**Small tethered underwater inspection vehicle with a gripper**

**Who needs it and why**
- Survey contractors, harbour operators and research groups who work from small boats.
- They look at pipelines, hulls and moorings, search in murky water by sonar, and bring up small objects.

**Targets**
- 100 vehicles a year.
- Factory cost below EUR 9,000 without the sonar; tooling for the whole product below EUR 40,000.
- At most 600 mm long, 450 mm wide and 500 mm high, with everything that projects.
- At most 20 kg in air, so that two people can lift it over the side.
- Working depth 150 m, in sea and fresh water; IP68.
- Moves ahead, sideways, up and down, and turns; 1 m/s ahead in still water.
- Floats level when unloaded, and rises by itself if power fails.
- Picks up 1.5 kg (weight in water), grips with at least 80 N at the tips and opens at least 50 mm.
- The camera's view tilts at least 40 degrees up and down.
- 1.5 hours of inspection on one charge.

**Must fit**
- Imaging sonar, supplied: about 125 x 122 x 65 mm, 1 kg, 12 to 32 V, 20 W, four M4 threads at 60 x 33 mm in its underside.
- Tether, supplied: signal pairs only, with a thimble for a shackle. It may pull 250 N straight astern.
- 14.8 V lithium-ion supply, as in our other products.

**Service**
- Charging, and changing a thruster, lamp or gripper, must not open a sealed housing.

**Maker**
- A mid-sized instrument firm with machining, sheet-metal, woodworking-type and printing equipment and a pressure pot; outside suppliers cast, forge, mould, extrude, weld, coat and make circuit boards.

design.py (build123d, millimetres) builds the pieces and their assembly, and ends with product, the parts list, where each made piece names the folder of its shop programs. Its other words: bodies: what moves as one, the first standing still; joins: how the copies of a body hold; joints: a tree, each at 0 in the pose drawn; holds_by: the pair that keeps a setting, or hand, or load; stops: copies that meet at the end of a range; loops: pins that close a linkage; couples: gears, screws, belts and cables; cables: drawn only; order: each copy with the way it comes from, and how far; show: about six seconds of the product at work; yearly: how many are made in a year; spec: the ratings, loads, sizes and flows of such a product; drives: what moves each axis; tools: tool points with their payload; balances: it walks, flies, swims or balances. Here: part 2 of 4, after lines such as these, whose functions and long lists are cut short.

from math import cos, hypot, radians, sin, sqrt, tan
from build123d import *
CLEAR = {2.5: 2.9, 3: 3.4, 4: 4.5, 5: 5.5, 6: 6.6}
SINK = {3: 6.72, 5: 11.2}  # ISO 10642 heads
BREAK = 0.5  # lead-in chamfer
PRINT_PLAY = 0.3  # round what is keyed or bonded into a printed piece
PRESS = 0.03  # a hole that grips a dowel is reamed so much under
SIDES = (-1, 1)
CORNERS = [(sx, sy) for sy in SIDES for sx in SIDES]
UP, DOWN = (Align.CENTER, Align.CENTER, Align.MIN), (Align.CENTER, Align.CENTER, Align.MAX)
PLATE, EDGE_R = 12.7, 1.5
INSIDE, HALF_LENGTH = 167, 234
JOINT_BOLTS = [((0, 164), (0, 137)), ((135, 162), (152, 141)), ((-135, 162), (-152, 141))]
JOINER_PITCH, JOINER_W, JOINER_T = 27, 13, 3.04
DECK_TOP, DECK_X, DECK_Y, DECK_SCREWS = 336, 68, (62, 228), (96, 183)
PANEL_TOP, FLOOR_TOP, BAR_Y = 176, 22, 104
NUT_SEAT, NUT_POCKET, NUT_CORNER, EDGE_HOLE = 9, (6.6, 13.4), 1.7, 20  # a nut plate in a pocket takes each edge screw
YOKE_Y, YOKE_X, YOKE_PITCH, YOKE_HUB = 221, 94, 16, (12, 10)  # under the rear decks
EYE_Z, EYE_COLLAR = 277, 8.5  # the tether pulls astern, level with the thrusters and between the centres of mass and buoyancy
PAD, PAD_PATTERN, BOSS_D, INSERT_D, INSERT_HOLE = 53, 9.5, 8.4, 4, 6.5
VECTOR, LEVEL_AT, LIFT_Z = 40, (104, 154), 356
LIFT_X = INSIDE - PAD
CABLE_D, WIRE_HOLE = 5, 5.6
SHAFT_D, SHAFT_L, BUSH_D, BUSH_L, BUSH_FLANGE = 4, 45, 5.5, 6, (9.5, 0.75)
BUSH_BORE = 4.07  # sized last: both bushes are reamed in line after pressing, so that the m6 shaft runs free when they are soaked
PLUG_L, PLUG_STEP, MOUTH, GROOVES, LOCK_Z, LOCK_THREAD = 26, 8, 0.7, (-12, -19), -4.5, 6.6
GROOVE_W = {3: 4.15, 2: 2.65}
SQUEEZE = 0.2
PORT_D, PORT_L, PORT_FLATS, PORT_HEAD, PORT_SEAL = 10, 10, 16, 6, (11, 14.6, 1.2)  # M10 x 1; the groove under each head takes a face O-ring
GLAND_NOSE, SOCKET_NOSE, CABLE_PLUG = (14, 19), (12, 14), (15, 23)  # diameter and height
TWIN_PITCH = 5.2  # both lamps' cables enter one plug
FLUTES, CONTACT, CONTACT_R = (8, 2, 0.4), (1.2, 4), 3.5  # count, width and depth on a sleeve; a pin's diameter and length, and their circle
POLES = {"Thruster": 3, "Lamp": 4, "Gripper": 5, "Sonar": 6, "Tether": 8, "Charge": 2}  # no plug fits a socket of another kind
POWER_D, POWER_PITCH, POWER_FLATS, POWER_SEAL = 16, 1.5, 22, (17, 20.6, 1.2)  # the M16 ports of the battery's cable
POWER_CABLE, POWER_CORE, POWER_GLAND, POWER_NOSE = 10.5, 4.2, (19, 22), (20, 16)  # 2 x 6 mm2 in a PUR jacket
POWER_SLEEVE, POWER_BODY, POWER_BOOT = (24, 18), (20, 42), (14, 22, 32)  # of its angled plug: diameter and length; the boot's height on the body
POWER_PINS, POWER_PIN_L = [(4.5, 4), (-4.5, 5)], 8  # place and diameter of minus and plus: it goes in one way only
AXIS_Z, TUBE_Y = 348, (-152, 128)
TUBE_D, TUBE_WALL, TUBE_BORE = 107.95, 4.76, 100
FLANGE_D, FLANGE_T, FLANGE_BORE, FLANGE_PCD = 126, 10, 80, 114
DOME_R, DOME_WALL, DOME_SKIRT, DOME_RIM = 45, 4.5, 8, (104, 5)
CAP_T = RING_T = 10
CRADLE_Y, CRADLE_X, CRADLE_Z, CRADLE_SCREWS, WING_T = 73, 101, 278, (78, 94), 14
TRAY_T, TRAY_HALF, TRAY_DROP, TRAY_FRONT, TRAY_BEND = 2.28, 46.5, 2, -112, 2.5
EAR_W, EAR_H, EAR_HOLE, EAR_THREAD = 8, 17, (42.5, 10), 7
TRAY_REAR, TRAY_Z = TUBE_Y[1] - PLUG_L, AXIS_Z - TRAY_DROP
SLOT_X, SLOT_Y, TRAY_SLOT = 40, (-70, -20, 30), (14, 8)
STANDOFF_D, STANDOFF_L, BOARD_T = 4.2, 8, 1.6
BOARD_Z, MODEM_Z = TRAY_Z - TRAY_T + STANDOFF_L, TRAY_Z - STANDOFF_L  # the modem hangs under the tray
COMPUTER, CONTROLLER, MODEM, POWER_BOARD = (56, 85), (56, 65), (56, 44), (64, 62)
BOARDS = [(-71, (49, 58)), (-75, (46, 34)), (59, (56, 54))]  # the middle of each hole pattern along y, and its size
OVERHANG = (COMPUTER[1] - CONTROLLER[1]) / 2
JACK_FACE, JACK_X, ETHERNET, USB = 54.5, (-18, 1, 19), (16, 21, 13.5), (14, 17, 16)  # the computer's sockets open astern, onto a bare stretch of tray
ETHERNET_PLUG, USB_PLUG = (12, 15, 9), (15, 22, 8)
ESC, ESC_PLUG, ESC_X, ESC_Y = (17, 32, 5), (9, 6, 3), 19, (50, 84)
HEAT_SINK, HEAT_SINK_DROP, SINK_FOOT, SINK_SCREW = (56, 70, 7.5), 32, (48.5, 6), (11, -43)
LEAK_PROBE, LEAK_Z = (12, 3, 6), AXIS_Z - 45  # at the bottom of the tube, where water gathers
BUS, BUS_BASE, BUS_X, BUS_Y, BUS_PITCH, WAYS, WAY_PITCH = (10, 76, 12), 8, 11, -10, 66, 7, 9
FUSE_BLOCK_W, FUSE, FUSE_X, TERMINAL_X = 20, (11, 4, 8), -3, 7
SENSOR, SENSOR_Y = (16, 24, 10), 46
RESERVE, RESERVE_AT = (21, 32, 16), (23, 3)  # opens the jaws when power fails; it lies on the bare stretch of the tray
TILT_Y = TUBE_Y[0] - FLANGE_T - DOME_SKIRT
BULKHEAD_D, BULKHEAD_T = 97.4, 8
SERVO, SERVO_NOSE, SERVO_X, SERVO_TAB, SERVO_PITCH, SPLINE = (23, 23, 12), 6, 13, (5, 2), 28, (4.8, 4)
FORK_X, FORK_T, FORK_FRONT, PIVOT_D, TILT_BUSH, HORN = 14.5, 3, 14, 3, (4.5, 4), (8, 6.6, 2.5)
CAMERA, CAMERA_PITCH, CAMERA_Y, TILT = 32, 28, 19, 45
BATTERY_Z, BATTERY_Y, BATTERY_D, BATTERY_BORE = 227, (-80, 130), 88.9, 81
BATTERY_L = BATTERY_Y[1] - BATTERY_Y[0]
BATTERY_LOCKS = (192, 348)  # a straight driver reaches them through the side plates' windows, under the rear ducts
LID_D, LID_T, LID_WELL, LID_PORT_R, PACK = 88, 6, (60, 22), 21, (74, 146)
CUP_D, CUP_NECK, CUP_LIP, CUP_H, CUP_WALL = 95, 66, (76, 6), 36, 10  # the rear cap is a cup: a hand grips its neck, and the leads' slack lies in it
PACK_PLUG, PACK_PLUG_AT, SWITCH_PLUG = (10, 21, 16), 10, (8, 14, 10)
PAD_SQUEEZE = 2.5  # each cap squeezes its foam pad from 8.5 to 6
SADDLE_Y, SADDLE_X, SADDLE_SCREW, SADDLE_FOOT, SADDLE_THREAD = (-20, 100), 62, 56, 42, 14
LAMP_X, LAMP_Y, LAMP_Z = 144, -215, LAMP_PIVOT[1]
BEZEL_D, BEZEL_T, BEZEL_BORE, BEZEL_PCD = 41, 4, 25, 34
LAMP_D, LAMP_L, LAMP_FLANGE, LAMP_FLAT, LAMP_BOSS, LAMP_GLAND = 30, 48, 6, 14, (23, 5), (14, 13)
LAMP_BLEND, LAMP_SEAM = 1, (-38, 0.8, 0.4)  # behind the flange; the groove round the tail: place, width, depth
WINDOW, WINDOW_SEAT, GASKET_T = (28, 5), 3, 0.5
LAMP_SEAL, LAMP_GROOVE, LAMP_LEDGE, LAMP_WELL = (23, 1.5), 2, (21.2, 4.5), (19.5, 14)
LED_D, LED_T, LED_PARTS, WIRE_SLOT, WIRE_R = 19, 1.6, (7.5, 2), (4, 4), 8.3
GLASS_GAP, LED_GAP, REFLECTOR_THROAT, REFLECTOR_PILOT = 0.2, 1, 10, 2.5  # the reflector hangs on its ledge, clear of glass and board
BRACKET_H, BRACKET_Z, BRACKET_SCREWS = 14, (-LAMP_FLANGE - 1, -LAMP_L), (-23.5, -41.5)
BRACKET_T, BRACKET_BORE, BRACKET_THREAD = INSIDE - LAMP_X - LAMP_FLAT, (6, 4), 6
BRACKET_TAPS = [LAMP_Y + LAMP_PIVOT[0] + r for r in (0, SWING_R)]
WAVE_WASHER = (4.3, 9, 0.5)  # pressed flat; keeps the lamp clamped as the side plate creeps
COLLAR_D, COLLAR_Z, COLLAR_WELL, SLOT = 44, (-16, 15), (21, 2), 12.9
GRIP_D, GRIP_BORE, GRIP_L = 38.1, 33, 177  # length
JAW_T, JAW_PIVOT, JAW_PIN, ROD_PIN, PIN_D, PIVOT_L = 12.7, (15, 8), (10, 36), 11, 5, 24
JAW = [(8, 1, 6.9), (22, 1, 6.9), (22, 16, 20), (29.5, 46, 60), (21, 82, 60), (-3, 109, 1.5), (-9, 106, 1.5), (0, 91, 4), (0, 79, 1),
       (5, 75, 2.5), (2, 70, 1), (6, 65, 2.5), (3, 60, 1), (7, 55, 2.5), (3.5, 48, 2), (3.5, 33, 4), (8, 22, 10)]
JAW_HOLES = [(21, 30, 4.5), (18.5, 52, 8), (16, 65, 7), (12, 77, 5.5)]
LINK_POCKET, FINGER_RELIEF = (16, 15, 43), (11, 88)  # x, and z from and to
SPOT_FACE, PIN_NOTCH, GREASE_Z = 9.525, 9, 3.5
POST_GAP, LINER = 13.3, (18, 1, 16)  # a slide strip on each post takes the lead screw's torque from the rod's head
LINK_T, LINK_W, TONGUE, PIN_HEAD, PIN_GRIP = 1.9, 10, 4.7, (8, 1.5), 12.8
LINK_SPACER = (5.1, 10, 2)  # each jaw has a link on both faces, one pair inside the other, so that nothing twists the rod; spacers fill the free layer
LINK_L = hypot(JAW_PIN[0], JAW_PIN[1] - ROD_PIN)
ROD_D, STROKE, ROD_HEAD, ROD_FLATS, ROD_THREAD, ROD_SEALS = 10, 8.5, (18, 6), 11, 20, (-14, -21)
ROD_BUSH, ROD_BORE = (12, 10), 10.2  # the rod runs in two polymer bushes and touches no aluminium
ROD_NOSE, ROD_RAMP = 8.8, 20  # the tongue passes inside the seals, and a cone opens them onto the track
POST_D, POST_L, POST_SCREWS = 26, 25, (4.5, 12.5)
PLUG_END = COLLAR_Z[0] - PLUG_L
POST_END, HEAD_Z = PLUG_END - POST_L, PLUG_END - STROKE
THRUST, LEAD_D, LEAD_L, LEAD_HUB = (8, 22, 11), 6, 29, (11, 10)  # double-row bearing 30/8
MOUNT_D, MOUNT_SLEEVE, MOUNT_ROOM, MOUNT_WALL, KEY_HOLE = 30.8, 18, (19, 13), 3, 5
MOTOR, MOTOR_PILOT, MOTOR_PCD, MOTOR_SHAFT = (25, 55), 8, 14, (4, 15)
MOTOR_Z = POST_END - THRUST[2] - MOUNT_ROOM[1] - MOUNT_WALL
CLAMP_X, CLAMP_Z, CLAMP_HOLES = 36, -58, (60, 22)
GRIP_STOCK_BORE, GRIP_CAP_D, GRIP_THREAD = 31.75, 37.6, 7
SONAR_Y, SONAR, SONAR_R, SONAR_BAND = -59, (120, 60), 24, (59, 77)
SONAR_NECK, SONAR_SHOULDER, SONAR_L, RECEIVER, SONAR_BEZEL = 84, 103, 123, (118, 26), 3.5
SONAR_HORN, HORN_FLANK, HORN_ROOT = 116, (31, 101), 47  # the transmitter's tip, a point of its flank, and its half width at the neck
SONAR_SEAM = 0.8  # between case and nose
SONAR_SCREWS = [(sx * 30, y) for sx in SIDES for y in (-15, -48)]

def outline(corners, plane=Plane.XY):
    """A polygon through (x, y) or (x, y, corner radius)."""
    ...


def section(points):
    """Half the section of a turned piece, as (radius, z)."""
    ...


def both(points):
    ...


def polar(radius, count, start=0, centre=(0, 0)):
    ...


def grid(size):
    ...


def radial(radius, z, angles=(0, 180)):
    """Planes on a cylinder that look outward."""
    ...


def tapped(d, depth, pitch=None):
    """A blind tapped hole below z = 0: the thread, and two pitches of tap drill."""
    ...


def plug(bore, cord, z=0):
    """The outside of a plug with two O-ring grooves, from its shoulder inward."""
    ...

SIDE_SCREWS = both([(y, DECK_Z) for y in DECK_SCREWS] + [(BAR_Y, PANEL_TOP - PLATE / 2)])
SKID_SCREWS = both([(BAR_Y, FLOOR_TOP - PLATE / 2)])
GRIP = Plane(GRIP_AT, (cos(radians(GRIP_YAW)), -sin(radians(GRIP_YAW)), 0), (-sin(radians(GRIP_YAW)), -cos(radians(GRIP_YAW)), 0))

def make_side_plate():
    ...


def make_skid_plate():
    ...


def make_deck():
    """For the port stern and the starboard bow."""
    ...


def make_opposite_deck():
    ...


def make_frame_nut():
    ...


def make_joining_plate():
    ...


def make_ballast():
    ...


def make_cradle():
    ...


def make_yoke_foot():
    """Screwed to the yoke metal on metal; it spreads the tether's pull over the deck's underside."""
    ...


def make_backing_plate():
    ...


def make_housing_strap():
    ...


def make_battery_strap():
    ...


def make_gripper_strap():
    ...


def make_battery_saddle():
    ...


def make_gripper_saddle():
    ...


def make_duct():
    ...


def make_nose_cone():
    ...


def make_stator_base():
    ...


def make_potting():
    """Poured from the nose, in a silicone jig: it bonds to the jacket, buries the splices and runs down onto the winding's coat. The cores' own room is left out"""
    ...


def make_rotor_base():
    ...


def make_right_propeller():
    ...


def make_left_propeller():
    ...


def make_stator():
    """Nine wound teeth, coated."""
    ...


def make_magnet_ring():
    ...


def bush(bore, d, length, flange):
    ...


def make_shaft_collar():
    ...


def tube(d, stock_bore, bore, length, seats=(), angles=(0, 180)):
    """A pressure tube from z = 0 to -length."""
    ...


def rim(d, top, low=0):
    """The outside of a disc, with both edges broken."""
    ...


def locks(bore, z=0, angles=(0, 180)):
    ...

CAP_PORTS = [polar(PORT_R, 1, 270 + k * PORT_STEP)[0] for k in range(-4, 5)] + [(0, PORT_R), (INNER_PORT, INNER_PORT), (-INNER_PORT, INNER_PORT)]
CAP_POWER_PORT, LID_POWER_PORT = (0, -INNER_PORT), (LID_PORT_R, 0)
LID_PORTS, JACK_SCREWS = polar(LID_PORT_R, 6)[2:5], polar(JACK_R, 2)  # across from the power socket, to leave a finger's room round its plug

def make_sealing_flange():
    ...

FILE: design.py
def make_dome():
    inner = DOME_R - DOME_WALL
    with BuildPart() as dome:
        with BuildSketch(Plane.XZ):
            with BuildLine():
                Polyline((inner, DOME_SKIRT), (inner, 0), (DOME_RIM[0] / 2, 0), (DOME_RIM[0] / 2, DOME_RIM[1]), (DOME_R, DOME_RIM[1]), (DOME_R, DOME_SKIRT))
                CenterArc((0, DOME_SKIRT), DOME_R, 0, 90)
                CenterArc((0, DOME_SKIRT), inner, 0, 90)
                Line((0, DOME_SKIRT + inner), (0, DOME_SKIRT + DOME_R))
            make_face()
        revolve(axis=Axis.Z)
    return dome.part


CUP_OUTSIDE = [(CUP_LIP[0] / 2 - BREAK, CUP_H), (CUP_LIP[0] / 2, CUP_H - BREAK), (CUP_LIP[0] / 2, CUP_H - CUP_LIP[1]), (CUP_NECK / 2, CUP_H - CUP_LIP[1]), (CUP_NECK / 2, LID_T), *rim(CUP_D, LID_T)]


def battery_lid(outside, floor):
    with BuildPart() as lid:
        revolve(section([(0, outside[0][1]), *outside, *plug(BATTERY_BORE, 3), (LID_WELL[0] / 2, -PLUG_L), (LID_WELL[0] / 2, floor), (0, floor)]), Axis.Z)
        with Locations(locks(BATTERY_BORE, angles=BATTERY_LOCKS)):
            add(tapped(3, LOCK_THREAD), mode=Mode.SUBTRACT)
    return lid.part


def make_battery_front_cap():
    return battery_lid(rim(LID_D, LID_T), LID_WELL[1] - PLUG_L)


def make_battery_rear_cap():
    with BuildPart() as cap:
        add(battery_lid(CUP_OUTSIDE, CUP_H - CUP_WALL))
        with Locations([(*p, CUP_H) for p in LID_PORTS]):
            Hole(PORT_D / 2, CUP_WALL)  # M10 x 1
        with Locations((*LID_POWER_PORT, CUP_H)):
            Hole(POWER_D / 2, CUP_WALL)  # M16 x 1.5
        with Locations([(*p, LID_T) for p in JACK_SCREWS]):
            Hole(4 / 2, LID_T)  # M4
    return cap.part


def make_battery_pack():
    """Its two keyed sockets, the XT90 and one for switch and charger, are drawn with their plugs in them"""
    with BuildPart() as pack:
        Cylinder(PACK[0] / 2, PACK[1])
        fillet(pack.edges().filter_by(GeomType.CIRCLE), 2)
        with Locations((0, 0, PACK[1] / 2)):
            Box(*SWITCH_PLUG, align=UP)
            with PolarLocations(LID_PORT_R, 1, PACK_PLUG_AT):
                Box(*PACK_PLUG, align=UP)
    return pack.part


PAD_T = (BATTERY_L - 2 * PLUG_L - PACK[1]) / 2


def make_battery_pad():
    with BuildPart() as pad:
        with Locations((0, 0, -12)):
            Cylinder(BATTERY_D / 2 - TUBE_WALL - 0.05, 12 + PAD_T + PAD_SQUEEZE, align=UP)
        Cylinder(PACK[0] / 2, 12, align=DOWN, mode=Mode.SUBTRACT)
        Hole(LID_WELL[0] / 2 - 2)
    return pad.part


def fitting(nose, height, cable=0, port=(PORT_D, PORT_FLATS, PORT_SEAL)):
    """A bulkhead fitting: thread, hexagon with the groove of its own face O-ring, nose."""
    d, flats, seal = port
    with BuildPart() as body:
        with BuildSketch():
            RegularPolygon(flats / 2, 6, major_radius=False)
        extrude(amount=PORT_HEAD)
        add(ring(*seal), mode=Mode.SUBTRACT)
        Cylinder(d / 2, PORT_L - 1, align=DOWN)
        revolve(section([(0, PORT_HEAD), (nose / 2, PORT_HEAD), (nose / 2, height, 1), (0, height)]), Axis.Z)
        if cable:
            Hole(cable / 2 + 0.05)
    return body.part


def bulkhead_socket(kind):
    with BuildPart() as body:
        add(fitting(*SOCKET_NOSE))
        with Locations([(*p, SOCKET_NOSE[1]) for p in polar(CONTACT_R, POLES[kind])]):
            Hole(CONTACT[0] / 2 + 0.05, CONTACT[1] + BREAK)
    return body.part


def sleeve(d, length, nose):
    """Fluted for the fingers; it screws onto a socket's nose. z = 0 is the socket's hexagon."""
    count, width, depth = FLUTES
    with BuildPart() as body:
        Cylinder(d / 2, length, align=UP)
        with Locations((0, 0, 2)), PolarLocations(d / 2 + width / 2 - depth, count):
            Cylinder(width / 2, length, align=UP, mode=Mode.SUBTRACT)
        Cylinder(nose[0] / 2, nose[1] - PORT_HEAD + BREAK, align=UP, mode=Mode.SUBTRACT)
    return body.part


SLEEVE_L, CONTACT_FACE = 16, SOCKET_NOSE[1] - PORT_HEAD + BREAK
CABLE_END = CONTACT_FACE + 3


def screwed_plug(kind=None, cables=1):
    """Moulded round the PUR jacket of its cables, whose cores end at its pins; a blanking plug has neither. Its sleeve turns on it"""
    d, length = CABLE_PLUG
    with BuildPart() as body:
        add(sleeve(d, SLEEVE_L, SOCKET_NOSE))
        revolve(section([(0, SLEEVE_L), (d / 2 - BREAK, SLEEVE_L), (d / 2 - 1, length, 1), (0, length)]), Axis.Z)
        if kind:
            with Locations([(*p, CONTACT_FACE) for p in polar(CONTACT_R, POLES[kind])]):
                Cylinder(CONTACT[0] / 2, CONTACT[1], align=DOWN)
            with Locations((0, 0, length)), GridLocations(TWIN_PITCH, 0, cables, 1):
                Hole(CABLE_D / 2 + 0.05, length - CABLE_END)
    return body.part


POWER_PORT = (POWER_D, POWER_FLATS, POWER_SEAL)


def make_power_socket():
    """The live side: its contacts lie sunk, and are sealed against open water."""
    with BuildPart() as body:
        add(fitting(*POWER_NOSE, port=POWER_PORT))
        for y, d in POWER_PINS:
            with Locations((0, y, POWER_NOSE[1])):
                Hole(d / 2 + 0.05, POWER_PIN_L + BREAK)
    return body.part


def make_power_plug():
    """Its cable leaves along y. The sleeve turns on the body"""
    with BuildPart() as body:
        add(sleeve(*POWER_SLEEVE, POWER_NOSE))
        revolve(section([(0, POWER_SLEEVE[1]), (POWER_BODY[0] / 2, POWER_SLEEVE[1]), (POWER_BODY[0] / 2, POWER_BODY[1], 2), (0, POWER_BODY[1])]), Axis.Z)
        for y, d in POWER_PINS:
            with Locations((0, y, POWER_NOSE[1] - PORT_HEAD + BREAK)):
                Cylinder(d / 2, POWER_PIN_L, align=DOWN)
        with Locations(Plane((0, 0, POWER_BOOT[2]), z_dir=(0, 1, 0))):
            Cylinder(POWER_BOOT[0] / 2, POWER_BOOT[1], align=UP)
            Cylinder(POWER_CABLE / 2 + 0.05, POWER_BOOT[1], align=UP, mode=Mode.SUBTRACT)
    return body.part


# ---- Tray, boards and camera
STANDOFFS = [(x, y + middle) for middle, pattern in BOARDS for x, y in grid(pattern)]
BUS_SCREWS = both([(BUS_X, BUS_Y + side * BUS_PITCH / 2) for side in SIDES])
TRAY_SLOTS = both([(SLOT_X, y) for y in SLOT_Y])
TRAY_END = TRAY_BEND + TRAY_T + 1  # the tray stops this short of its ears' faces


def make_tray():
    """z = 0 is its upper face; four ears stand up."""
    outer, top = TRAY_BEND + TRAY_T, EAR_H
    channel = [(TRAY_FRONT, top), (TRAY_FRONT, -TRAY_T, outer), (TRAY_REAR, -TRAY_T, outer), (TRAY_REAR, top),
               (TRAY_REAR - TRAY_T, top), (TRAY_REAR - TRAY_T, 0, TRAY_BEND), (TRAY_FRONT + TRAY_T, 0, TRAY_BEND), (TRAY_FRONT + TRAY_T, top)]
    with BuildPart() as tray:
        extrude(outline(channel, Plane.YZ), TRAY_HALF, both=True)
        with Locations((0, TRAY_FRONT), (0, TRAY_REAR)):
            Box(2 * (TRAY_HALF - EAR_W), 2 * TRAY_END, 4 * top, mode=Mode.SUBTRACT)
        with Locations([Plane((x, 0, z + TRAY_DROP), (1, 0, 0), (0, 1, 0)) for x, z in both([EAR_HOLE])]):
            Hole(CLEAR[3] / 2)
        with BuildSketch():
            with Locations(TRAY_SLOTS):
                SlotOverall(*TRAY_SLOT, rotation=90)
            with Locations(STANDOFFS):
                Circle(STANDOFF_D / 2)
            with Locations(BUS_SCREWS):
                Circle(CLEAR[3] / 2)
        extrude(amount=-TRAY_T, mode=Mode.SUBTRACT)
    return tray.part


def board(size, pattern, chips=(), hole=3.2, overhang=0):
    """A circuit board with its larger parts as (x, y, width, length, height)."""
    with BuildPart() as pcb:
        with BuildSketch():
            with Locations((0, overhang)):
                RectangleRounded(*size, 3)
            with Locations(grid(pattern)):
                Circle(hole / 2, mode=Mode.SUBTRACT)
        extrude(amount=BOARD_T)
        for x, y, *block in chips:
            with Locations((x, y, BOARD_T)):
                Box(*block, align=UP)
    return pcb.part


def make_power_board():
    return board(POWER_BOARD, BOARDS[2][1])


HEADER_H, JACK_Z = 11, 6


def make_computer():
    """With the plugs of its Ethernet and camera leads in their sockets"""
    jacks = [(x, JACK_FACE - size[1] / 2, *size) for x, size in zip(JACK_X, (ETHERNET, USB, USB))]
    with BuildPart() as computer:
        add(board(COMPUTER, BOARDS[0][1], [(0, 0, 15, 15, 5), (-24.5, 0, 5, 51, HEADER_H), *jacks], 2.75, OVERHANG))
        for x, size in zip(JACK_X, (ETHERNET_PLUG, USB_PLUG)):
            with Locations((x, JACK_FACE + size[1] / 2, BOARD_T + JACK_Z)):
                Box(*size)
    return computer.part


def make_flight_controller():
    return board(CONTROLLER, BOARDS[0][1], [(0, 0, 8, 8, 1.5), (-12, 8, 5, 5, 1.2), (0, -20, 42, 7, 6), (0, 19, 40, 6, 5)], 2.75)


def make_controller_spacer():
    with BuildPart() as spacer:
        add(hexagon(4.5, HEADER_H, shank=(2.5, 6)))
        with Locations((0, 0, HEADER_H)):
            Hole(2.5 / 2, 6)
    return spacer.part


MODEM_SOCKETS, MODEM_SOCKET = {"tether": (15, -6), "sonar": (15, 8), "supply": (-15, -6), "computer": (-15, 8)}, (10, 5, 6)


def make_modem():
    return board(MODEM, BOARDS[1][1], [(0, 0, 16, 16, 3), (0, -15, 14, 12, 9), *[(*place, *MODEM_SOCKET) for place in MODEM_SOCKETS.values()]])


ESC_PLUG_Y = ESC[1] / 2 - ESC_PLUG[1] / 2 - 1


def make_speed_controller():
    """With the motor's keyed three-pole plug in its socket"""
    with BuildPart() as esc:
        Box(*ESC, align=UP)
        fillet(esc.edges().filter_by(Axis.Z), 2)
        with Locations((0, ESC_PLUG_Y, ESC[2])):
            Box(*ESC_PLUG, align=UP)
    return esc.part


def sink_foot():
    """The part of the flange's inner end that the heat sink covers."""
    with BuildSketch() as sketch:
        Circle(SINK_FOOT[0])
        with Locations((0, -HEAT_SINK_DROP - SINK_FOOT[0] / 2)):
            Rectangle(HEAT_SINK[0], SINK_FOOT[0], mode=Mode.INTERSECT)
    return sketch.sketch


def make_heat_sink():
    """A shelf for the speed controllers, whose foot is screwed to the rear flange. The origin is on the tube's axis; z runs forward."""
    with BuildPart() as sink:
        extrude(sink_foot(), SINK_FOOT[1])
        with Locations((0, -HEAT_SINK_DROP - HEAT_SINK[2] / 2)):
            Box(HEAT_SINK[0], HEAT_SINK[2], HEAT_SINK[1], align=UP)
        with Locations(both([SINK_SCREW])):
            Hole(CLEAR[3] / 2)
    return sink.part


def make_power_sensor():
    with BuildPart() as sensor:
        Box(*SENSOR, align=DOWN)
        fillet(sensor.edges().filter_by(Axis.Y), 1)
    return sensor.part


def make_reserve_battery():
    with BuildPart() as battery:
        Box(*RESERVE, align=UP)
        fillet(battery.edges().filter_by(Axis.Y), 1)
    return battery.part


def make_fuse_block():
    with BuildPart() as block:
        Box(FUSE_BLOCK_W, BUS[1], BUS_BASE, align=DOWN)
        with Locations((FUSE_X, 0, -BUS_BASE)), GridLocations(0, WAY_PITCH, 1, WAYS):
            Box(*FUSE, align=DOWN)
        with GridLocations(0, BUS_PITCH, 1, 2):
            Hole(3 / 2, BUS_BASE - 1)
    return block.part


def make_bus_bar():
    with BuildPart() as bar:
        with Locations((0, 0, -BUS_BASE)):
            Box(BUS[0] - 2, BUS[1], BUS[2] - BUS_BASE, align=DOWN)
    return bar.part


def make_bus_base():
    with BuildPart() as base:
        Box(*BUS[:2], BUS_BASE, align=DOWN)
        with GridLocations(0, BUS_PITCH, 1, 2):
            Hole(3 / 2, BUS_BASE - 1)
    return base.part


def make_grommet():
    with BuildPart() as grommet:
        for z, grown, height in ((0, 1, 0.8), (-TRAY_T, 0, TRAY_T), (-TRAY_T - 0.8, 1, 0.8)):
            with BuildSketch(Plane.XY.offset(z)):
                SlotOverall(*[size + grown for size in TRAY_SLOT], rotation=90)
                SlotOverall(*[size - 2 for size in TRAY_SLOT], rotation=90, mode=Mode.SUBTRACT)
            extrude(amount=height)
    return grommet.part


# The camera's pieces have their origin on the tilt axis, at the dome's centre.
SERVO_Y = SERVO[1] / 2 - SERVO_NOSE
SERVO_SCREWS = [Plane((SERVO_TAB[0], SERVO_Y + side * SERVO_PITCH / 2, 0), (0, 1, 0), (1, 0, 0)) for side in SIDES]
CAMERA_SCREWS = [Plane((x, -CAMERA_Y, z), (1, 0, 0), (0, -1, 0)) for x, z in grid((CAMERA_PITCH, CAMERA_PITCH))]
BULKHEAD_Y = TRAY_FRONT - TILT_Y
POST_X = -FORK_X - FORK_T - 0.8  # inner face of the arm that carries the bush


def horn(play=0):
    with BuildSketch(Plane.YZ.offset(SERVO_X + SPLINE[1] - 1 - HORN[2])) as sketch:
        SlotCenterPoint((-HORN[0] / 2, 0), (0, 0), HORN[1] + play)
    return sketch.sketch


def make_servo_horn():
    with BuildPart() as arm:
        extrude(horn(), HORN[2])
        with Locations(Plane.YZ):
            Hole((SPLINE[0] - PRESS) / 2)
    return arm.part


def make_camera_bulkhead():
    nose = SERVO_Y - SERVO_PITCH / 2 - 3
    with BuildPart() as bulkhead:
        with BuildSketch(Plane.XZ.offset(-BULKHEAD_Y)):
            Circle(BULKHEAD_D / 2)
            Circle(BULKHEAD_D / 2 - 11, mode=Mode.SUBTRACT)
            Rectangle(BULKHEAD_D - 10, 18)
        extrude(amount=BULKHEAD_T)
        extrude(outline([(nose, -9, 6), (BULKHEAD_Y, -9), (BULKHEAD_Y, 9), (nose, 9, 6)], Plane.YZ.offset(SERVO_TAB[0])), -5)
        extrude(outline([(-6, -6, 5.9), (BULKHEAD_Y, -6), (BULKHEAD_Y, 6), (-6, 6, 5.9)], Plane.YZ.offset(POST_X)), -TILT_BUSH[1])
        with Locations((0, SERVO_Y, 0)):
            Box(12, SERVO[1] + 0.4, SERVO[2] + 0.4, mode=Mode.SUBTRACT)
        with Locations(SERVO_SCREWS):
            Hole(1.7 / 2, 6)
        with Locations(Plane.YZ.offset(POST_X)):
            Hole((TILT_BUSH[0] + PRINT_PLAY) / 2, TILT_BUSH[1] + 1)
        with Locations([Plane((x, BULKHEAD_Y, z), (1, 0, 0), (0, 1, 0)) for x, z in both([EAR_HOLE])]):
            Hole(2.3 / 2, BULKHEAD_T)
    return bulkhead.part


def make_camera_cradle():
    back = -FORK_FRONT
    with BuildPart() as cradle:
        with BuildSketch(Plane.XZ.offset(FORK_FRONT)):
            RectangleRounded(2 * (FORK_X + FORK_T), CAMERA + 2, 3)
            RectangleRounded(18, 18, 3, mode=Mode.SUBTRACT)
        extrude(amount=2.5)
        for side in SIDES:
            extrude(outline([(back, -8), (5, -5, 4.5), (5, 5, 4.5), (back, 8)], Plane.YZ.offset(side * FORK_X)), side * FORK_T)
        with Locations(CAMERA_SCREWS):
            Cylinder(2.6, CAMERA_Y - FORK_FRONT, align=DOWN)
            Hole(1.7 / 2, CAMERA_Y - FORK_FRONT)
        extrude(horn(PRINT_PLAY), HORN[2], mode=Mode.SUBTRACT)
        with Locations(Plane.YZ.offset(SERVO_X)):
            Cylinder(2.4 / 2, 10, align=UP, mode=Mode.SUBTRACT)
        with Locations(Plane.YZ.offset(-FORK_X)):
            Hole((PIVOT_D + PRINT_PLAY) / 2, FORK_T)
    return cradle.part


def make_servo():
    with BuildPart() as case:
        with Locations((SERVO_X - SERVO[0] / 2, SERVO_Y, 0)):
            Box(*SERVO)
        with Locations((SERVO_TAB[0] + SERVO_TAB[1] / 2, SERVO_Y, 0)):
            Box(SERVO_TAB[1], SERVO_PITCH + 5, SERVO[2] - 2)
        with Locations(SERVO_SCREWS):
            Hole(2.3 / 2, 3)
        with Locations(Plane.YZ.offset(SERVO_X)):
            Hole(SPLINE[0] / 2 + 0.03, 5)
    return case.part


def make_servo_spline():
    with BuildPart() as spline:
        with Locations(Plane.YZ.offset(SERVO_X - 5)):
            Cylinder(SPLINE[0] / 2, SPLINE[1] + 4, align=UP)
        with Locations(Plane.YZ.offset(SERVO_X + SPLINE[1] - 1)):
            Hole(2 / 2, 6)
    return spline.part


def make_camera():
    with BuildPart() as camera:
        with BuildSketch(Plane.XZ.offset(CAMERA_Y)):
            RectangleRounded(CAMERA + 1, CAMERA + 1, 2)
            with Locations(grid((CAMERA_PITCH, CAMERA_PITCH))):
                Circle(2.3 / 2, mode=Mode.SUBTRACT)
        extrude(amount=BOARD_T)
        with Locations(Plane.XZ.offset(CAMERA_Y + BOARD_T)):
            Box(17, 17, 5, align=UP)
            Cylinder(7, 15, align=UP)
        with Locations(Plane.XZ.offset(CAMERA_Y + BOARD_T + 15)):
            Hole(4.5, 1)
    return camera.part


def make_leak_probe():
    with BuildPart() as probe:
        Box(*LEAK_PROBE)
    return probe.part


# ---- Lamp
BEZEL_SCREWS = polar(BEZEL_PCD / 2, 4, 45)
SEAL_FLOOR = -WINDOW_SEAT - LAMP_SEAL[1] * (1 - SQUEEZE)
LAMP_END = -LAMP_L - LAMP_BOSS[1]
LAMP_OUTSIDE = [(LAMP_BOSS[0] / 2 - 1, LAMP_END), (LAMP_BOSS[0] / 2, LAMP_END + 1), (LAMP_BOSS[0] / 2, -LAMP_L), (LAMP_D / 2 - 2, -LAMP_L), (LAMP_D / 2, 2 - LAMP_L),
                (LAMP_D / 2, -LAMP_FLANGE - LAMP_BLEND), (LAMP_D / 2 + LAMP_BLEND, -LAMP_FLANGE), *rim(BEZEL_D, 0, -LAMP_FLANGE)[::-1]]
LAMP_INSIDE = [(WINDOW[0] / 2 + 0.1, 0), (WINDOW[0] / 2 + 0.1, -WINDOW_SEAT), (LAMP_LEDGE[0] / 2, -WINDOW_SEAT), (LAMP_LEDGE[0] / 2, -LAMP_LEDGE[1]),
               (LAMP_WELL[0] / 2, -LAMP_LEDGE[1]), (LAMP_WELL[0] / 2, -LAMP_WELL[1])]


def wire_slot():
    """Leads the cable's cores under the LED's board to its two notches."""
    with BuildSketch() as sketch:
        SlotOverall(LED_D - 0.5, WIRE_SLOT[0], rotation=90)
    return sketch.sketch


def make_lamp_body():
    with BuildPart() as body:
        revolve(section([(0, LAMP_END), *LAMP_OUTSIDE, *LAMP_INSIDE, (0, -LAMP_WELL[1])]), Axis.Z)
        with Locations((0, 0, SEAL_FLOOR)):
            add(ring(LAMP_SEAL[0], LAMP_SEAL[0] + 2 * LAMP_GROOVE, WINDOW_SEAT), mode=Mode.SUBTRACT)
        with Locations((0, 0, LAMP_SEAM[0] - LAMP_SEAM[1])):
            add(ring(LAMP_D - 2 * LAMP_SEAM[2], BEZEL_D, LAMP_SEAM[1]), mode=Mode.SUBTRACT)
        extrude(wire_slot(), -LAMP_WELL[1] - WIRE_SLOT[1], dir=(0, 0, 1), mode=Mode.SUBTRACT)
        Hole(WIRE_HOLE / 2)
        with Locations(Plane((0, 0, LAMP_END), z_dir=(0, 0, -1))):
            add(tapped(PORT_D, PORT_L + 1, 1), mode=Mode.SUBTRACT)
        with Locations((LAMP_FLAT + 2, 0, -LAMP_FLANGE - BREAK)):
            Box(4, LAMP_D, LAMP_L, align=DOWN, mode=Mode.SUBTRACT)
        with Locations([plane for z in BRACKET_SCREWS for plane in radial(LAMP_FLAT, z, (0,))]):
            add(tapped(3, BRACKET_THREAD), mode=Mode.SUBTRACT)
        with Locations(BEZEL_SCREWS):
            Hole(2.5 / 2, LAMP_FLANGE)  # M2.5
    return body.part


BEZEL_OUTSIDE = [(BEZEL_D / 2 - 0.3, BEZEL_T), (BEZEL_D / 2, BEZEL_T - 0.3), (BEZEL_D / 2, 0)]
WINDOW_FACE = WINDOW[1] - WINDOW_SEAT
RECESS = WINDOW_FACE + GASKET_T * (1 - SQUEEZE)  # the bezel seats on the body, and presses the glass down through its gasket
BEZEL_INSIDE = [(BEZEL_BORE / 2 + 1, BEZEL_T), (BEZEL_BORE / 2, BEZEL_T - 1), (BEZEL_BORE / 2, RECESS), (WINDOW[0] / 2 + 0.1, RECESS), (WINDOW[0] / 2 + 0.1, 0)]


def make_lamp_bezel():
    with BuildPart() as bezel:
        revolve(section(BEZEL_OUTSIDE + BEZEL_INSIDE[::-1]), Axis.Z)
        with Locations(BEZEL_SCREWS):
            Hole(CLEAR[2.5] / 2)
    return bezel.part


REFLECTOR_D, REFLECTOR_Z = LAMP_LEDGE[0] - 0.2, (LED_T + LED_GAP - LAMP_WELL[1], -WINDOW_SEAT - GLASS_GAP)
REFLECTOR_OUTSIDE = [(REFLECTOR_THROAT / 2 + 1, REFLECTOR_Z[0]), (LAMP_WELL[0] / 2 - 0.1, -LAMP_LEDGE[1] - REFLECTOR_PILOT), (LAMP_WELL[0] / 2 - 0.1, -LAMP_LEDGE[1]),
                     (REFLECTOR_D / 2, -LAMP_LEDGE[1]), (REFLECTOR_D / 2, REFLECTOR_Z[1])]
REFLECTOR_INSIDE = [(REFLECTOR_D / 2 - 1, REFLECTOR_Z[1]), (REFLECTOR_THROAT / 2, REFLECTOR_Z[0] + BREAK), (REFLECTOR_THROAT / 2, REFLECTOR_Z[0])]


def make_reflector():
    """Its coned underside leaves room for the regulator and the solder joints."""
    with BuildPart() as reflector:
        revolve(section(REFLECTOR_OUTSIDE + REFLECTOR_INSIDE), Axis.Z)
    return reflector.part


def make_lamp_window():
    with BuildPart() as glass:
        Cylinder(WINDOW[0] / 2, WINDOW[1], align=UP)
    return glass.part


def make_led():
    """Board, emitter, the regulator's parts, and a notch beside each solder pad."""
    with BuildPart() as led:
        Cylinder(LED_D / 2, LED_T, align=UP)
        Cylinder(4.5, LED_T + 0.8, align=UP)
        with Locations((0, 0, LED_T)), PolarLocations(LED_PARTS[0] + 0.7, 2):
            Box(1.6, 4, LED_PARTS[1], align=UP)
        with PolarLocations(WIRE_R + 1, 2, 90):
            Box(4, 3, LED_T, align=UP, mode=Mode.SUBTRACT)
    return led.part

def make_lamp_bracket():
    """Lies along x; z = 0 is the lamp's flat."""
    with BuildPart() as bracket:
        with BuildSketch():
            with Locations((sum(BRACKET_Z) / 2, 0)):
                RectangleRounded(BRACKET_Z[0] - BRACKET_Z[1], BRACKET_H, 3)
        extrude(amount=BRACKET_T)
        with Locations([(z, 0, BRACKET_T) for z in BRACKET_SCREWS]):
            CounterBoreHole(CLEAR[3] / 2, BRACKET_BORE[0] / 2, BRACKET_BORE[1])
        with Locations([(z, 0) for z in BRACKET_TAPS]):
            Hole(4 / 2)  # M4
    return bracket.part


# ---- Gripper
COLLAR_REAR = [*plug(GRIP_BORE, 2, COLLAR_Z[0]), (POST_D / 2 - 0.03, PLUG_END), (POST_D / 2 - 0.03, POST_END + BREAK), (POST_D / 2 - 0.03 - BREAK, POST_END)]
COLLAR_FRONT = [(COLLAR_D / 2 - 1.5, COLLAR_Z[1]), (COLLAR_D / 2, COLLAR_Z[1] - 1.5), (COLLAR_D / 2, COLLAR_Z[0] + 1.5), (COLLAR_D / 2 - 1.5, COLLAR_Z[0])]
ROD_GLAND = ROD_D / 2 + 2 * (1 - SQUEEZE)
SPOT_FACES = [Plane((sx * JAW_PIVOT[0], sy * PIVOT_L / 2, JAW_PIVOT[1]), (-sx, 0, 0), (0, sy, 0)) for sx, sy in CORNERS]
PIVOTS = SPOT_FACES[2:]
GREASE_PORT = radial(COLLAR_D / 2, GREASE_Z, (90,))[0]
BUSH_Z = (-ROD_BUSH[1], PLUG_END)
COLLAR_BORE = [(ROD_BUSH[0] / 2, POST_END), (ROD_BUSH[0] / 2, PLUG_END + ROD_BUSH[1]), (ROD_BORE / 2, PLUG_END + ROD_BUSH[1]), (ROD_BORE / 2, BUSH_Z[0]), (ROD_BUSH[0] / 2, BUSH_Z[0]),
               (ROD_BUSH[0] / 2, COLLAR_WELL[1])]


def post_screws(radius):
    return [plane for z in POST_SCREWS for plane in radial(radius, POST_END + z, (90, 270))]


def make_gripper_collar():
    """Carries the jaws' pivots and the rod's seals; its two lined posts guide the rod's head."""
    with BuildPart() as collar:
        revolve(section([*COLLAR_BORE, (COLLAR_WELL[0] / 2, COLLAR_WELL[1]), (COLLAR_WELL[0] / 2, COLLAR_Z[1]), *COLLAR_FRONT, *COLLAR_REAR]), Axis.Z)
        with Locations([(0, 0, z) for z in ROD_SEALS]):
            Cylinder(ROD_GLAND, GROOVE_W[2], align=DOWN, mode=Mode.SUBTRACT)
        Box(2 * COLLAR_D, SLOT, COLLAR_Z[1], align=UP, mode=Mode.SUBTRACT)
        with Locations((0, 0, PLUG_END)):
            Box(COLLAR_D, POST_GAP, POST_L, align=DOWN, mode=Mode.SUBTRACT)
        with Locations(PIVOTS):
            Hole(PIN_D / 2)
        with BuildSketch(*SPOT_FACES):
            SlotCenterPoint((-SPOT_FACE / 2, 0), (0, 0), SPOT_FACE)  # open to the side, for the clip
        extrude(amount=COLLAR_D / 2, mode=Mode.SUBTRACT)
        with Locations((0, COLLAR_D / 2, ROD_PIN - PIN_NOTCH / 2)):
            Box(PIN_NOTCH, COLLAR_D, COLLAR_Z[1], align=UP, mode=Mode.SUBTRACT)  # lets the rod's pin in from above
        with Locations(locks(GRIP_BORE, COLLAR_Z[0])):
            add(tapped(3, GRIP_THREAD), mode=Mode.SUBTRACT)
        with Locations(post_screws(POST_D / 2)):
            Hole(3 / 2, POST_D / 2 - 1)  # M3
        with Locations(GREASE_PORT):
            Hole(3 / 2, (COLLAR_D - COLLAR_WELL[0]) / 2 + 1)  # M3
    return collar.part


def make_guide_liner():
    with BuildPart() as strip:
        Box(*LINER, align=DOWN)
    return strip.part


def make_gripper_tube():
    return tube(GRIP_D, GRIP_STOCK_BORE, GRIP_BORE, GRIP_L)


def make_gripper_cap():
    with BuildPart() as cap:
        revolve(section([(0, LID_T), *rim(GRIP_CAP_D, LID_T), *plug(GRIP_BORE, 2), (0, -PLUG_L)]), Axis.Z)
        Hole((PORT_D - 1) / 2)
        with Locations((0, 0, LID_T)):
            Hole(PORT_D / 2, PORT_L + 1)  # M10 x 1
        with Locations(locks(GRIP_BORE)):
            add(tapped(3, GRIP_THREAD), mode=Mode.SUBTRACT)
    return cap.part


SEAT_Z = POST_END - THRUST[2]
MOUNT_INSIDE = [(POST_D / 2 + BREAK, POST_END + MOUNT_SLEEVE), (POST_D / 2, POST_END + MOUNT_SLEEVE - BREAK), (POST_D / 2, POST_END), (THRUST[1] / 2 + BREAK, POST_END),
                (THRUST[1] / 2, POST_END - BREAK), (THRUST[1] / 2, SEAT_Z), (MOUNT_ROOM[0] / 2, SEAT_Z), (MOUNT_ROOM[0] / 2, MOTOR_Z + MOUNT_WALL)]
MOTOR_SCREWS = polar(MOTOR_PCD / 2, 2)
SET_SCREW_Z = SEAT_Z - LEAD_HUB[1] / 2
MOUNT_SCREW_R = MOUNT_D / 2 - 0.4


def make_motor_mount():
    with BuildPart() as mount:
        revolve(section([*MOUNT_INSIDE, (MOTOR_PILOT / 2, MOTOR_Z + MOUNT_WALL), (MOTOR_PILOT / 2, MOTOR_Z), *rim(MOUNT_D, POST_END + MOUNT_SLEEVE, MOTOR_Z)[::-1]]), Axis.Z)
        with Locations([(*p, MOTOR_Z) for p in MOTOR_SCREWS]):
            Hole(CLEAR[2.5] / 2, MOUNT_WALL)
        with Locations(post_screws(MOUNT_SCREW_R)):
            CounterSinkHole(CLEAR[3] / 2, SINK[3] / 2, 4, 90)
        with Locations(radial(MOUNT_D / 2, SET_SCREW_Z, (90,))):
            Hole(KEY_HOLE / 2, 8)  # lets a key reach the set screw
    return mount.part


LEAD_START = POST_END - 2.5  # the seat ends inside the bearing, so that the lock nut clamps the inner ring
LEAD_SCREW = [(LEAD_D / 2 - 0.8, LEAD_START + LEAD_L), (LEAD_D / 2, LEAD_START + LEAD_L - 0.8), (LEAD_D / 2, LEAD_START), (THRUST[0] / 2 - BREAK, LEAD_START), (THRUST[0] / 2, LEAD_START - BREAK),
              (THRUST[0] / 2, SEAT_Z), (LEAD_HUB[0] / 2, SEAT_Z), (LEAD_HUB[0] / 2, SEAT_Z - LEAD_HUB[1])]
LEAD_SOCKET = LEAD_HUB[1] + 2


def make_lead_screw():
    end = SEAT_Z - LEAD_HUB[1]
    with BuildPart() as screw:
        revolve(section([(0, LEAD_START + LEAD_L), *LEAD_SCREW, (0, end)]), Axis.Z)
        with Locations((0, 0, end)):
            Hole(MOTOR_SHAFT[0] / 2, LEAD_SOCKET)
        with Locations(radial(LEAD_HUB[0] / 2, SET_SCREW_Z, (90,))):
            Hole(4 / 2, LEAD_HUB[0])  # M4, tapped right through
    return screw.part


ROD_END, ROD_TIP, TONGUE_Z = HEAD_Z - ROD_HEAD[1], ROD_PIN + 7, ROD_PIN - 7
RAMP_Z = (TONGUE_Z - BREAK, TONGUE_Z - BREAK - (ROD_D - ROD_NOSE) / 2 / tan(radians(ROD_RAMP)))
PUSH_ROD = [(ROD_NOSE / 2 - 0.6, ROD_TIP), (ROD_NOSE / 2, ROD_TIP - 1.6), (ROD_NOSE / 2, RAMP_Z[0]), (ROD_D / 2 - 0.02, RAMP_Z[1]), (ROD_D / 2 - 0.02, HEAD_Z), *rim(ROD_HEAD[0], HEAD_Z, ROD_END)]


def make_push_rod():
    with BuildPart() as rod:
        revolve(section([(0, ROD_TIP), *PUSH_ROD, (0, ROD_END)]), Axis.Z)
        with Locations(Plane((0, 0, ROD_END), z_dir=(0, 0, -1))):
            add(tapped(LEAD_D, ROD_THREAD), mode=Mode.SUBTRACT)
        for flats, z, align in ((TONGUE, TONGUE_Z, UP), (ROD_FLATS, HEAD_Z, DOWN)):
            with Locations([(0, side * (flats / 2 + 2), z) for side in SIDES]):
                Box(2 * ROD_D, 4, 2 * ROD_D, align=align, mode=Mode.SUBTRACT)
        with Locations(Plane.XZ * Pos(0, ROD_PIN)):
            Hole(PIN_D / 2)
    return rod.part


def jaw_pockets():
    """The seat of a link, which both faces have, and the relief that lets the other jaw's tip pass, each with its floor."""
    x, low, high = LINK_POCKET
    return [([(-6, low), (x, low, 3.5), (x, high, 3.5), (-6, high)], TONGUE / 2),
            ([(-16, FINGER_RELIEF[1]), (*FINGER_RELIEF, 3.5), (FINGER_RELIEF[0], 116), (-16, 116)], -0.15)]


def make_jaw():
    """Drawn flat; the second jaw is the same piece turned over."""
    with BuildPart() as jaw:
        extrude(outline(JAW), JAW_T / 2, both=True)
        for pocket, floor in jaw_pockets():
            extrude(outline(pocket, Plane.XY.offset(floor)), JAW_T, mode=Mode.SUBTRACT)
        seat, floor = jaw_pockets()[0]
        extrude(outline(seat, Plane.XY.offset(-floor)), -JAW_T, mode=Mode.SUBTRACT)
        for x, y, d in [*JAW_HOLES, (*JAW_PIVOT, PIN_D), (*JAW_PIN, PIN_D)]:
            with Locations((x, y)):
                Hole(d / 2)
    return jaw.part


def make_link():
    with BuildPart() as link:
        with BuildSketch():
            SlotCenterToCenter(LINK_L, LINK_W)
            with GridLocations(LINK_L, 0, 2, 1):
                Circle(PIN_D / 2, mode=Mode.SUBTRACT)
        extrude(amount=LINK_T)
    return link.part


PIN_GROOVE, PIN_END = (4, 0.8), 2.2  # diameter and width for a DIN 6799 clip, and the length past the grip
PIVOT_GRIP = PIVOT_L + 0.1


def pin_profile(grip):
    r, tip = PIN_D / 2 - 0.02, -grip - PIN_END
    return [(r - 0.3, tip), (r, tip + 0.3), (r, 0), (PIN_HEAD[0] / 2, 0), (PIN_HEAD[0] / 2, PIN_HEAD[1])]


def headed_pin(grip):
    with BuildPart() as pin:
        revolve(section([(0, -grip - PIN_END), *pin_profile(grip), (0, PIN_HEAD[1])]), Axis.Z)
        with Locations((0, 0, -grip - PIN_GROOVE[1])):
            add(ring(PIN_GROOVE[0], 2 * PIN_D, PIN_GROOVE[1]), mode=Mode.SUBTRACT)
    return pin.part


def make_link_pin():
    return headed_pin(PIN_GRIP)


def make_jaw_pivot():
    return headed_pin(PIVOT_GRIP)


def make_gear_motor():
    with BuildPart() as motor:
        Cylinder(MOTOR[0] / 2, MOTOR[1], align=DOWN)
        Cylinder(MOTOR_PILOT / 2 - 0.02, 2, align=UP)
        Hole(MOTOR_SHAFT[0] / 2 + 0.02, 8)
        with Locations(MOTOR_SCREWS):
            Hole(2.5 / 2, 5)
    return motor.part


def make_motor_shaft():
    with BuildPart() as shaft:
        with Locations((0, 0, -8)):
            Cylinder(MOTOR_SHAFT[0] / 2 - 0.005, MOTOR_SHAFT[1] + 8, align=UP)
        with Locations((0, MOTOR_SHAFT[0] / 2, 3)):
            Box(MOTOR_SHAFT[0], 1, MOTOR_SHAFT[1], align=UP, mode=Mode.SUBTRACT)
    return shaft.part


def make_motor_driver():
    with BuildPart() as driver:
        Cylinder(MOTOR[0] / 2, BOARD_T, align=DOWN)
        Box(12, 12, 8, align=DOWN)
    return driver.part


def ring(bore, d, width):
    with BuildPart() as part:
        Cylinder(d / 2, width, align=UP)
        Hole(bore / 2)
    return part.part


# ---- Sonar: z = 0 is the middle of its height
def make_sonar():
    with BuildPart() as horn:
        with BuildSketch():
            with BuildLine():
                nose = ThreePointArc((-HORN_FLANK[0], -HORN_FLANK[1]), (0, -SONAR_HORN), (HORN_FLANK[0], -HORN_FLANK[1]))
                TangentArc(nose @ 1, (HORN_ROOT, 2 - SONAR_NECK), tangent=nose % 1)
                TangentArc(nose @ 0, (-HORN_ROOT, 2 - SONAR_NECK), tangent=-(nose % 0))
                Line((-HORN_ROOT, 2 - SONAR_NECK), (HORN_ROOT, 2 - SONAR_NECK))
            make_face()
        extrude(amount=SONAR[1] / 2, dir=(0, 0, 1))
        fillet(horn.edges().group_by(Axis.Z)[-1].filter_by(GeomType.CIRCLE), 1.5)
        with BuildSketch(Plane.XZ):
            RectangleRounded(*SONAR, SONAR_R)
        extrude(amount=SONAR_L, mode=Mode.INTERSECT)
    with BuildPart() as sonar:
        with BuildSketch(Plane.XZ):
            RectangleRounded(*SONAR, SONAR_R)
        extrude(amount=SONAR_NECK)
        fillet(sonar.edges().group_by(Axis.Y)[-1], 3)
        with BuildSketch(Plane.XZ.offset(SONAR_NECK)):
            RectangleRounded(*SONAR, SONAR_R)
        with BuildSketch(Plane.XZ.offset(SONAR_SHOULDER)):
            RectangleRounded(RECEIVER[0] - 2, RECEIVER[1] - 2, RECEIVER[1] / 2 - 2)
        loft()
        with BuildSketch(Plane.XZ.offset(SONAR_BAND[1])):
            SlotOverall(*RECEIVER)
        extrude(amount=SONAR_L - SONAR_BAND[1])
        fillet(sonar.edges().group_by(Axis.Y)[0], 2)
        with BuildSketch(Plane.XZ.offset(SONAR_NECK - 2 * SONAR_SEAM)):
            Rectangle(*[2 * size for size in SONAR])
            RectangleRounded(*[size - 2 * SONAR_SEAM for size in SONAR], SONAR_R - SONAR_SEAM, mode=Mode.SUBTRACT)
        extrude(amount=SONAR_SEAM, mode=Mode.SUBTRACT)
        add(horn.part)
        with Locations((0, -SONAR_BAND[0] / 2, SONAR[1] / 2)):
            Box(7, SONAR_BAND[0] - 8, 2)
        with Locations(Plane.XZ):
            Cylinder(8, 12, align=DOWN)  # connector
        with Locations([Plane((x, y, -SONAR[1] / 2 - 1), z_dir=(0, 0, -1)) for x, y in SONAR_SCREWS]):
            Cylinder(5, 2, align=DOWN)
            Hole(4 / 2, 10)  # M4
    return sonar.part


def make_sonar_band():
    with BuildPart() as band:
        with BuildSketch(Plane.XZ.offset(SONAR_BAND[0])):
            RectangleRounded(SONAR[0] + 2, SONAR[1] + 2, SONAR_R + 1)
            RectangleRounded(*SONAR, SONAR_R, mode=Mode.SUBTRACT)
        extrude(amount=SONAR_BAND[1] - SONAR_BAND[0])
        fillet([edge for face in band.faces().filter_by(Plane.XZ) for edge in face.outer_wire().edges()], 0.8)
    return band.part


def make_sonar_bezel():
    with BuildPart() as bezel:
        with BuildSketch(Plane.XZ.offset(SONAR_L)):
            SlotOverall(RECEIVER[0] - 4, RECEIVER[1] - 4)
            SlotOverall(*[size - 4 - 2 * SONAR_BEZEL for size in RECEIVER], mode=Mode.SUBTRACT)
        extrude(amount=1)
    return bezel.part


def make_sonar_sensor():
    with BuildPart() as cap:
        with BuildSketch(Plane.XY.offset(SONAR[1] / 2 + 1)):
            with Locations((0, 15 - SONAR_BAND[0])):
                RectangleRounded(9, 16, 3)
        extrude(amount=3)
    return cap.part


# ---- Standard parts
def screw(kind, d, length):
    """Origin under the head (on top of a countersunk one), shank to -z."""
    shank = [(d / 2, -length + 0.12 * d), (0.38 * d, -length), (0, -length)]
    head, top, key = {
        "button": ([(0.38 * d, 0.55 * d), (0.7 * d, 0.4 * d), (0.95 * d, 0.08 * d), (0.95 * d, 0), (d / 2, 0)], 0.55 * d, 0.62 * d),
        "cap": ([(0.82 * d, d), (0.9 * d - (d > 3) * 0.1, 0.9 * d), (0.9 * d - (d > 3) * 0.1, 0), (d / 2, 0)], d, 0.8 * d),
        "countersunk": ([(1.12 * d, 0), (d / 2, -0.62 * d)], 0, 0.66 * d),
        "pan": ([(0.6 * d, 0.82 * d), (0.95 * d, 0.4 * d), (0.95 * d, 0), (d / 2, 0)], 0.82 * d, 0.5 * d),
        "set": ([(d / 2, 0)], 0, 0.5 * d),
    }[kind]
    with BuildPart() as part:
        revolve(section([(0, top), *head, *shank]), Axis.Z)
        with BuildSketch(Plane.XY.offset(top)):
            RegularPolygon(key / 2, 6, major_radius=False)
        extrude(amount=-0.36 * d, mode=Mode.SUBTRACT)
    return part.part


def hexagon(flats, height, bore=0, collar=0, shank=None):
    """A nut, with its nylon collar, or a hexagon bolt with shank = (d, length)."""
    with BuildPart() as part:
        with BuildSketch():
            RegularPolygon(flats / 2, 6, major_radius=False)
        extrude(amount=height)
        revolve(section([(0, 0), (flats / 2, 0), (0.6 * flats, 0.08 * flats), (0.6 * flats, height - 0.08 * flats), (flats / 2, height), (0, height)]), Axis.Z, mode=Mode.INTERSECT)
        if collar:
            Cylinder(0.47 * flats, collar, align=UP)
        if bore:
            Hole(bore / 2)
        if shank:
            Cylinder(shank[0] / 2, shank[1], align=DOWN)
    return part.part


def dowel(d, length):
    with BuildPart() as pin:
        Cylinder(d / 2, length, align=UP)
        chamfer(pin.edges().filter_by(GeomType.CIRCLE), 0.1 * d)
    return pin.part


def o_ring(bore, cord):
    with BuildPart() as seal:
        Torus((bore + cord) / 2, cord / 2)
    return seal.part


def e_clip(groove, d, thick):
    with BuildPart() as clip:
        with BuildSketch():
            Circle(d / 2)
            Circle(groove / 2, mode=Mode.SUBTRACT)
            with Locations((d / 2, 0)):
                Rectangle(d, 0.85 * groove, mode=Mode.SUBTRACT)
        extrude(amount=thick)
    return clip.part


def make_tether_eye():
    with BuildPart() as eye:
        Cylinder(10, EYE_COLLAR, align=UP)
        with Locations(Plane.XZ * Pos(0, 18.1)):
            Torus(14, 4)
        Cylinder(6 / 2, EYE_COLLAR + 1, align=UP, mode=Mode.SUBTRACT)
    return eye.part


# ---- Where the units sit
def frame(origin, x, z):
    return Plane(origin, x, z).location


def at(places, z=0, turn=(0, 0, 0)):
    return [Location((*p, z), turn) for p in places]


def on(frames, places):
    """Every place, in each of the frames."""
    return [f * (p.location if isinstance(p, Plane) else p) for f in frames for p in places]


OVER = (180, 0, 0)
WALLS = [frame((side * INSIDE, 0, 0), (0, side, 0), (side, 0, 0)) for side in SIDES]
DECKS = [Pos(0, 0, DECK_TOP - PLATE) * Rot(0, 0, turn) for turn in (180, 0)]
DECK_NAMES = ["Deck-1", "Opposite deck-1", "Opposite deck-2", "Deck-2"]
YOKE, EYE = [frame((0, YOKE_Y + PLATE / 2, EYE_Z), (1, 0, 0), (0, side, 0)) for side in SIDES]
PANEL, FLOOR = Pos(0, 0, PANEL_TOP - PLATE), Pos(0, 0, FLOOR_TOP - PLATE)
JOINERS = [Pos(*((Vector(a) + Vector(b)) / 2 - Vector(0, 0, JOINER_T))) * Rot(0, 0, -(Vector(b) - Vector(a)).get_signed_angle(Vector(1, 0, 0), Vector(0, 0, 1))) for a, b in JOINT_BOLTS]
JOINT_HOLES = [hole for pair in JOINT_BOLTS for hole in pair]
EDGE_NUTS = [frame((side * (INSIDE - NUT_SEAT), side * y, z), (0, 1, 0), (-side, 0, 0)) for side in SIDES for y, z in SIDE_SCREWS + SKID_SCREWS]
THRUSTERS = [frame((sx * LEVEL_AT[0], sy * LEVEL_AT[1], DECK_TOP - PLATE - PAD), (0, 0, 1), (-sx * sin(radians(VECTOR)), sy * cos(radians(VECTOR)), 0)) for sx, sy in CORNERS]
THRUSTERS += [frame((side * LIFT_X, 0, LIFT_Z), (side, 0, 0), (0, 0, 1)) for side in SIDES]
PODS = [p * Rot(0, 0, 180 * turned) for p, turned in zip(THRUSTERS, (1, 0, 0, 1, 0, 0))]  # motor and cone fit the duct either way round, as the cable needs
# One hand at the bow and the other at the stern: their torques cancel in surge and in sway.
HANDS = ["Right propeller-1", "Right propeller-2", "Left propeller-1", "Left propeller-2", "Right propeller-3", "Left propeller-3"]
CRADLES = [frame((0, side * CRADLE_Y + PLATE / 2, AXIS_Z), (1, 0, 0), (0, -1, 0)) for side in SIDES]
SADDLES = [frame((0, y + PLATE / 2, BATTERY_Z), (1, 0, 0), (0, -1, 0)) for y in SADDLE_Y]
BOW, STERN = FLANGES = [frame((0, y, AXIS_Z), (-side, 0, 0), (0, side, 0)) for side, y in zip(SIDES, TUBE_Y)]
LIDS = [frame((0, y, BATTERY_Z), (-side, 0, 0), (0, side, 0)) for side, y in zip(SIDES, BATTERY_Y)]
PORTS = on([STERN], at(CAP_PORTS, FLANGE_T + CAP_T))
THRUSTER_PORTS, TETHER_PORT, DEPTH_PORT, VENT_PORT = [6, 2, 5, 3, 7, 1], 9, 10, 11
GRIPPER_PORT, LAMP_PORT, SONAR_PORT = 0, 4, 8
LID_FITTINGS = on(LIDS[1:], at(LID_PORTS, CUP_H))
SWITCH_PORT, RELIEF_PORT, CHARGE_PORT = range(3)
POWER_INLET = STERN * Pos(*CAP_POWER_PORT, FLANGE_T + CAP_T)
POWER_LEAN = (POWER_INLET.position - Vector(-LID_PORT_R, POWER_INLET.position.Y, BATTERY_Z)).get_angle(Vector(0, 0, 1))  # the plug's boot points at the inlet
POWER_OUTLET = LIDS[1] * Location((*LID_POWER_PORT, CUP_H), POWER_LEAN)
TRAY, TILT_AXIS = Pos(0, 0, TRAY_Z), Pos(0, TILT_Y, AXIS_Z)
TRAY_UNDER = TRAY_Z - TRAY_T
SHELF = frame((0, TRAY_REAR, AXIS_Z), (1, 0, 0), (0, -1, 0))
ESC_AT = [(column * ESC_X, ESC_Y[row]) for column, row in ((-1, 1), (1, 1), (0, 1), (0, 0), (-1, 0), (1, 0))]
MODEM_AT = Location((0, BOARDS[1][0], MODEM_Z), OVER)
LAMPS = [frame((side * LAMP_X, LAMP_Y, LAMP_Z), (side, 0, 0), (0, -1, 0)) for side in SIDES]
BRACKETS = on(LAMPS, radial(LAMP_FLAT, 0, (0,)))
LAMP_CLAMPS = on(BRACKETS, at([(z, 0) for z in BRACKET_TAPS], BRACKET_T + PLATE))
GRIPPER = GRIP.location
CLAMPS = on([GRIPPER], [Pos(0, 0, CLAMP_Z + (side * CLAMP_HOLES[1] - PLATE) / 2) for side in SIDES])
GRIP_TAIL = GRIPPER * Pos(0, 0, COLLAR_Z[0] - GRIP_L) * Rot(*OVER)
JAWS = on([GRIPPER], [Rot(90, 0, 0), Rot(0, 0, 180) * Rot(90, 0, 0)])
LAYERS = [[side * (TONGUE / 2 + (layer + 0.5) * LINK_SPACER[2] + 0.02) for side in SIDES] for layer in range(2)]  # the middles of the inner and the outer pair
LINK_TURN = Vector(JAW_PIN[0], JAW_PIN[1] - ROD_PIN).get_angle(Vector(1, 0))
LINKS = [jaw * Location((JAW_PIN[0] / 2, (JAW_PIN[1] + ROD_PIN) / 2, z - LINK_T / 2), LINK_TURN) for jaw, pair in zip(JAWS, LAYERS) for z in pair]
LINK_SPACERS = [jaw * Pos(*JAW_PIN, z - LINK_SPACER[2] / 2) for jaw, pair in zip(JAWS, LAYERS[::-1]) for z in pair]
PINS = [jaw * Pos(*place, PIN_GRIP / 2) * Rot(0, 0, -90) for jaw, place in ((JAWS[0], JAW_PIN), (JAWS[1], JAW_PIN), (JAWS[1], (0, ROD_PIN)))]
SONAR_AT = Pos(0, SONAR_Y, FLOOR_TOP + SONAR[1] / 2 + 1)
DECK_BOLTS = [[(side * x, end * CRADLE_Y) for end in SIDES for side in SIDES] for x in CRADLE_SCREWS]
GROOVE_AT = {cord: [Pos(0, 0, z - width / 2) for z in GROOVES] for cord, width in GROOVE_W.items()}


if __name__ == "__main__":
    side_plate, skid_plate, joiner, ballast = make_side_plate(), make_skid_plate(), make_joining_plate(), make_ballast()
    deck, opposite_deck, frame_nut = make_deck(), make_opposite_deck(), make_frame_nut()
    yoke_foot, backing_plate, sunk_screw = make_yoke_foot(), make_backing_plate(), screw("countersunk", 5, 20)
    cradle, housing_strap, saddle, battery_strap = make_cradle(), make_housing_strap(), make_battery_saddle(), make_battery_strap()
    gripper_saddle, gripper_strap = make_gripper_saddle(), make_gripper_strap()
    duct, cone, stator_base, potting, rotor_base = make_duct(), make_nose_cone(), make_stator_base(), make_potting(), make_rotor_base()
    right_prop, left_prop, stator, magnets, collar = make_right_propeller(), make_left_propeller(), make_stator(), make_magnet_ring(), make_shaft_collar()
    flange, pad, esc, grommet = make_sealing_flange(), make_battery_pad(), make_speed_controller(), make_grommet()
    lamp_body, bezel, reflector, window, led, bracket = make_lamp_body(), make_lamp_bezel(), make_reflector(), make_lamp_window(), make_led(), make_lamp_bracket()
    jaw, link, link_pin, link_spacer, liner, wave_washer = make_jaw(), make_link(), make_link_pin(), ring(*LINK_SPACER), make_guide_liner(), ring(*WAVE_WASHER)
    shaft_bush, insert, standoff = bush(BUSH_BORE, BUSH_D + PRESS, BUSH_L, BUSH_FLANGE), ring(3, INSERT_D + 2 * PRESS, 5), ring(3, STANDOFF_D, STANDOFF_L)
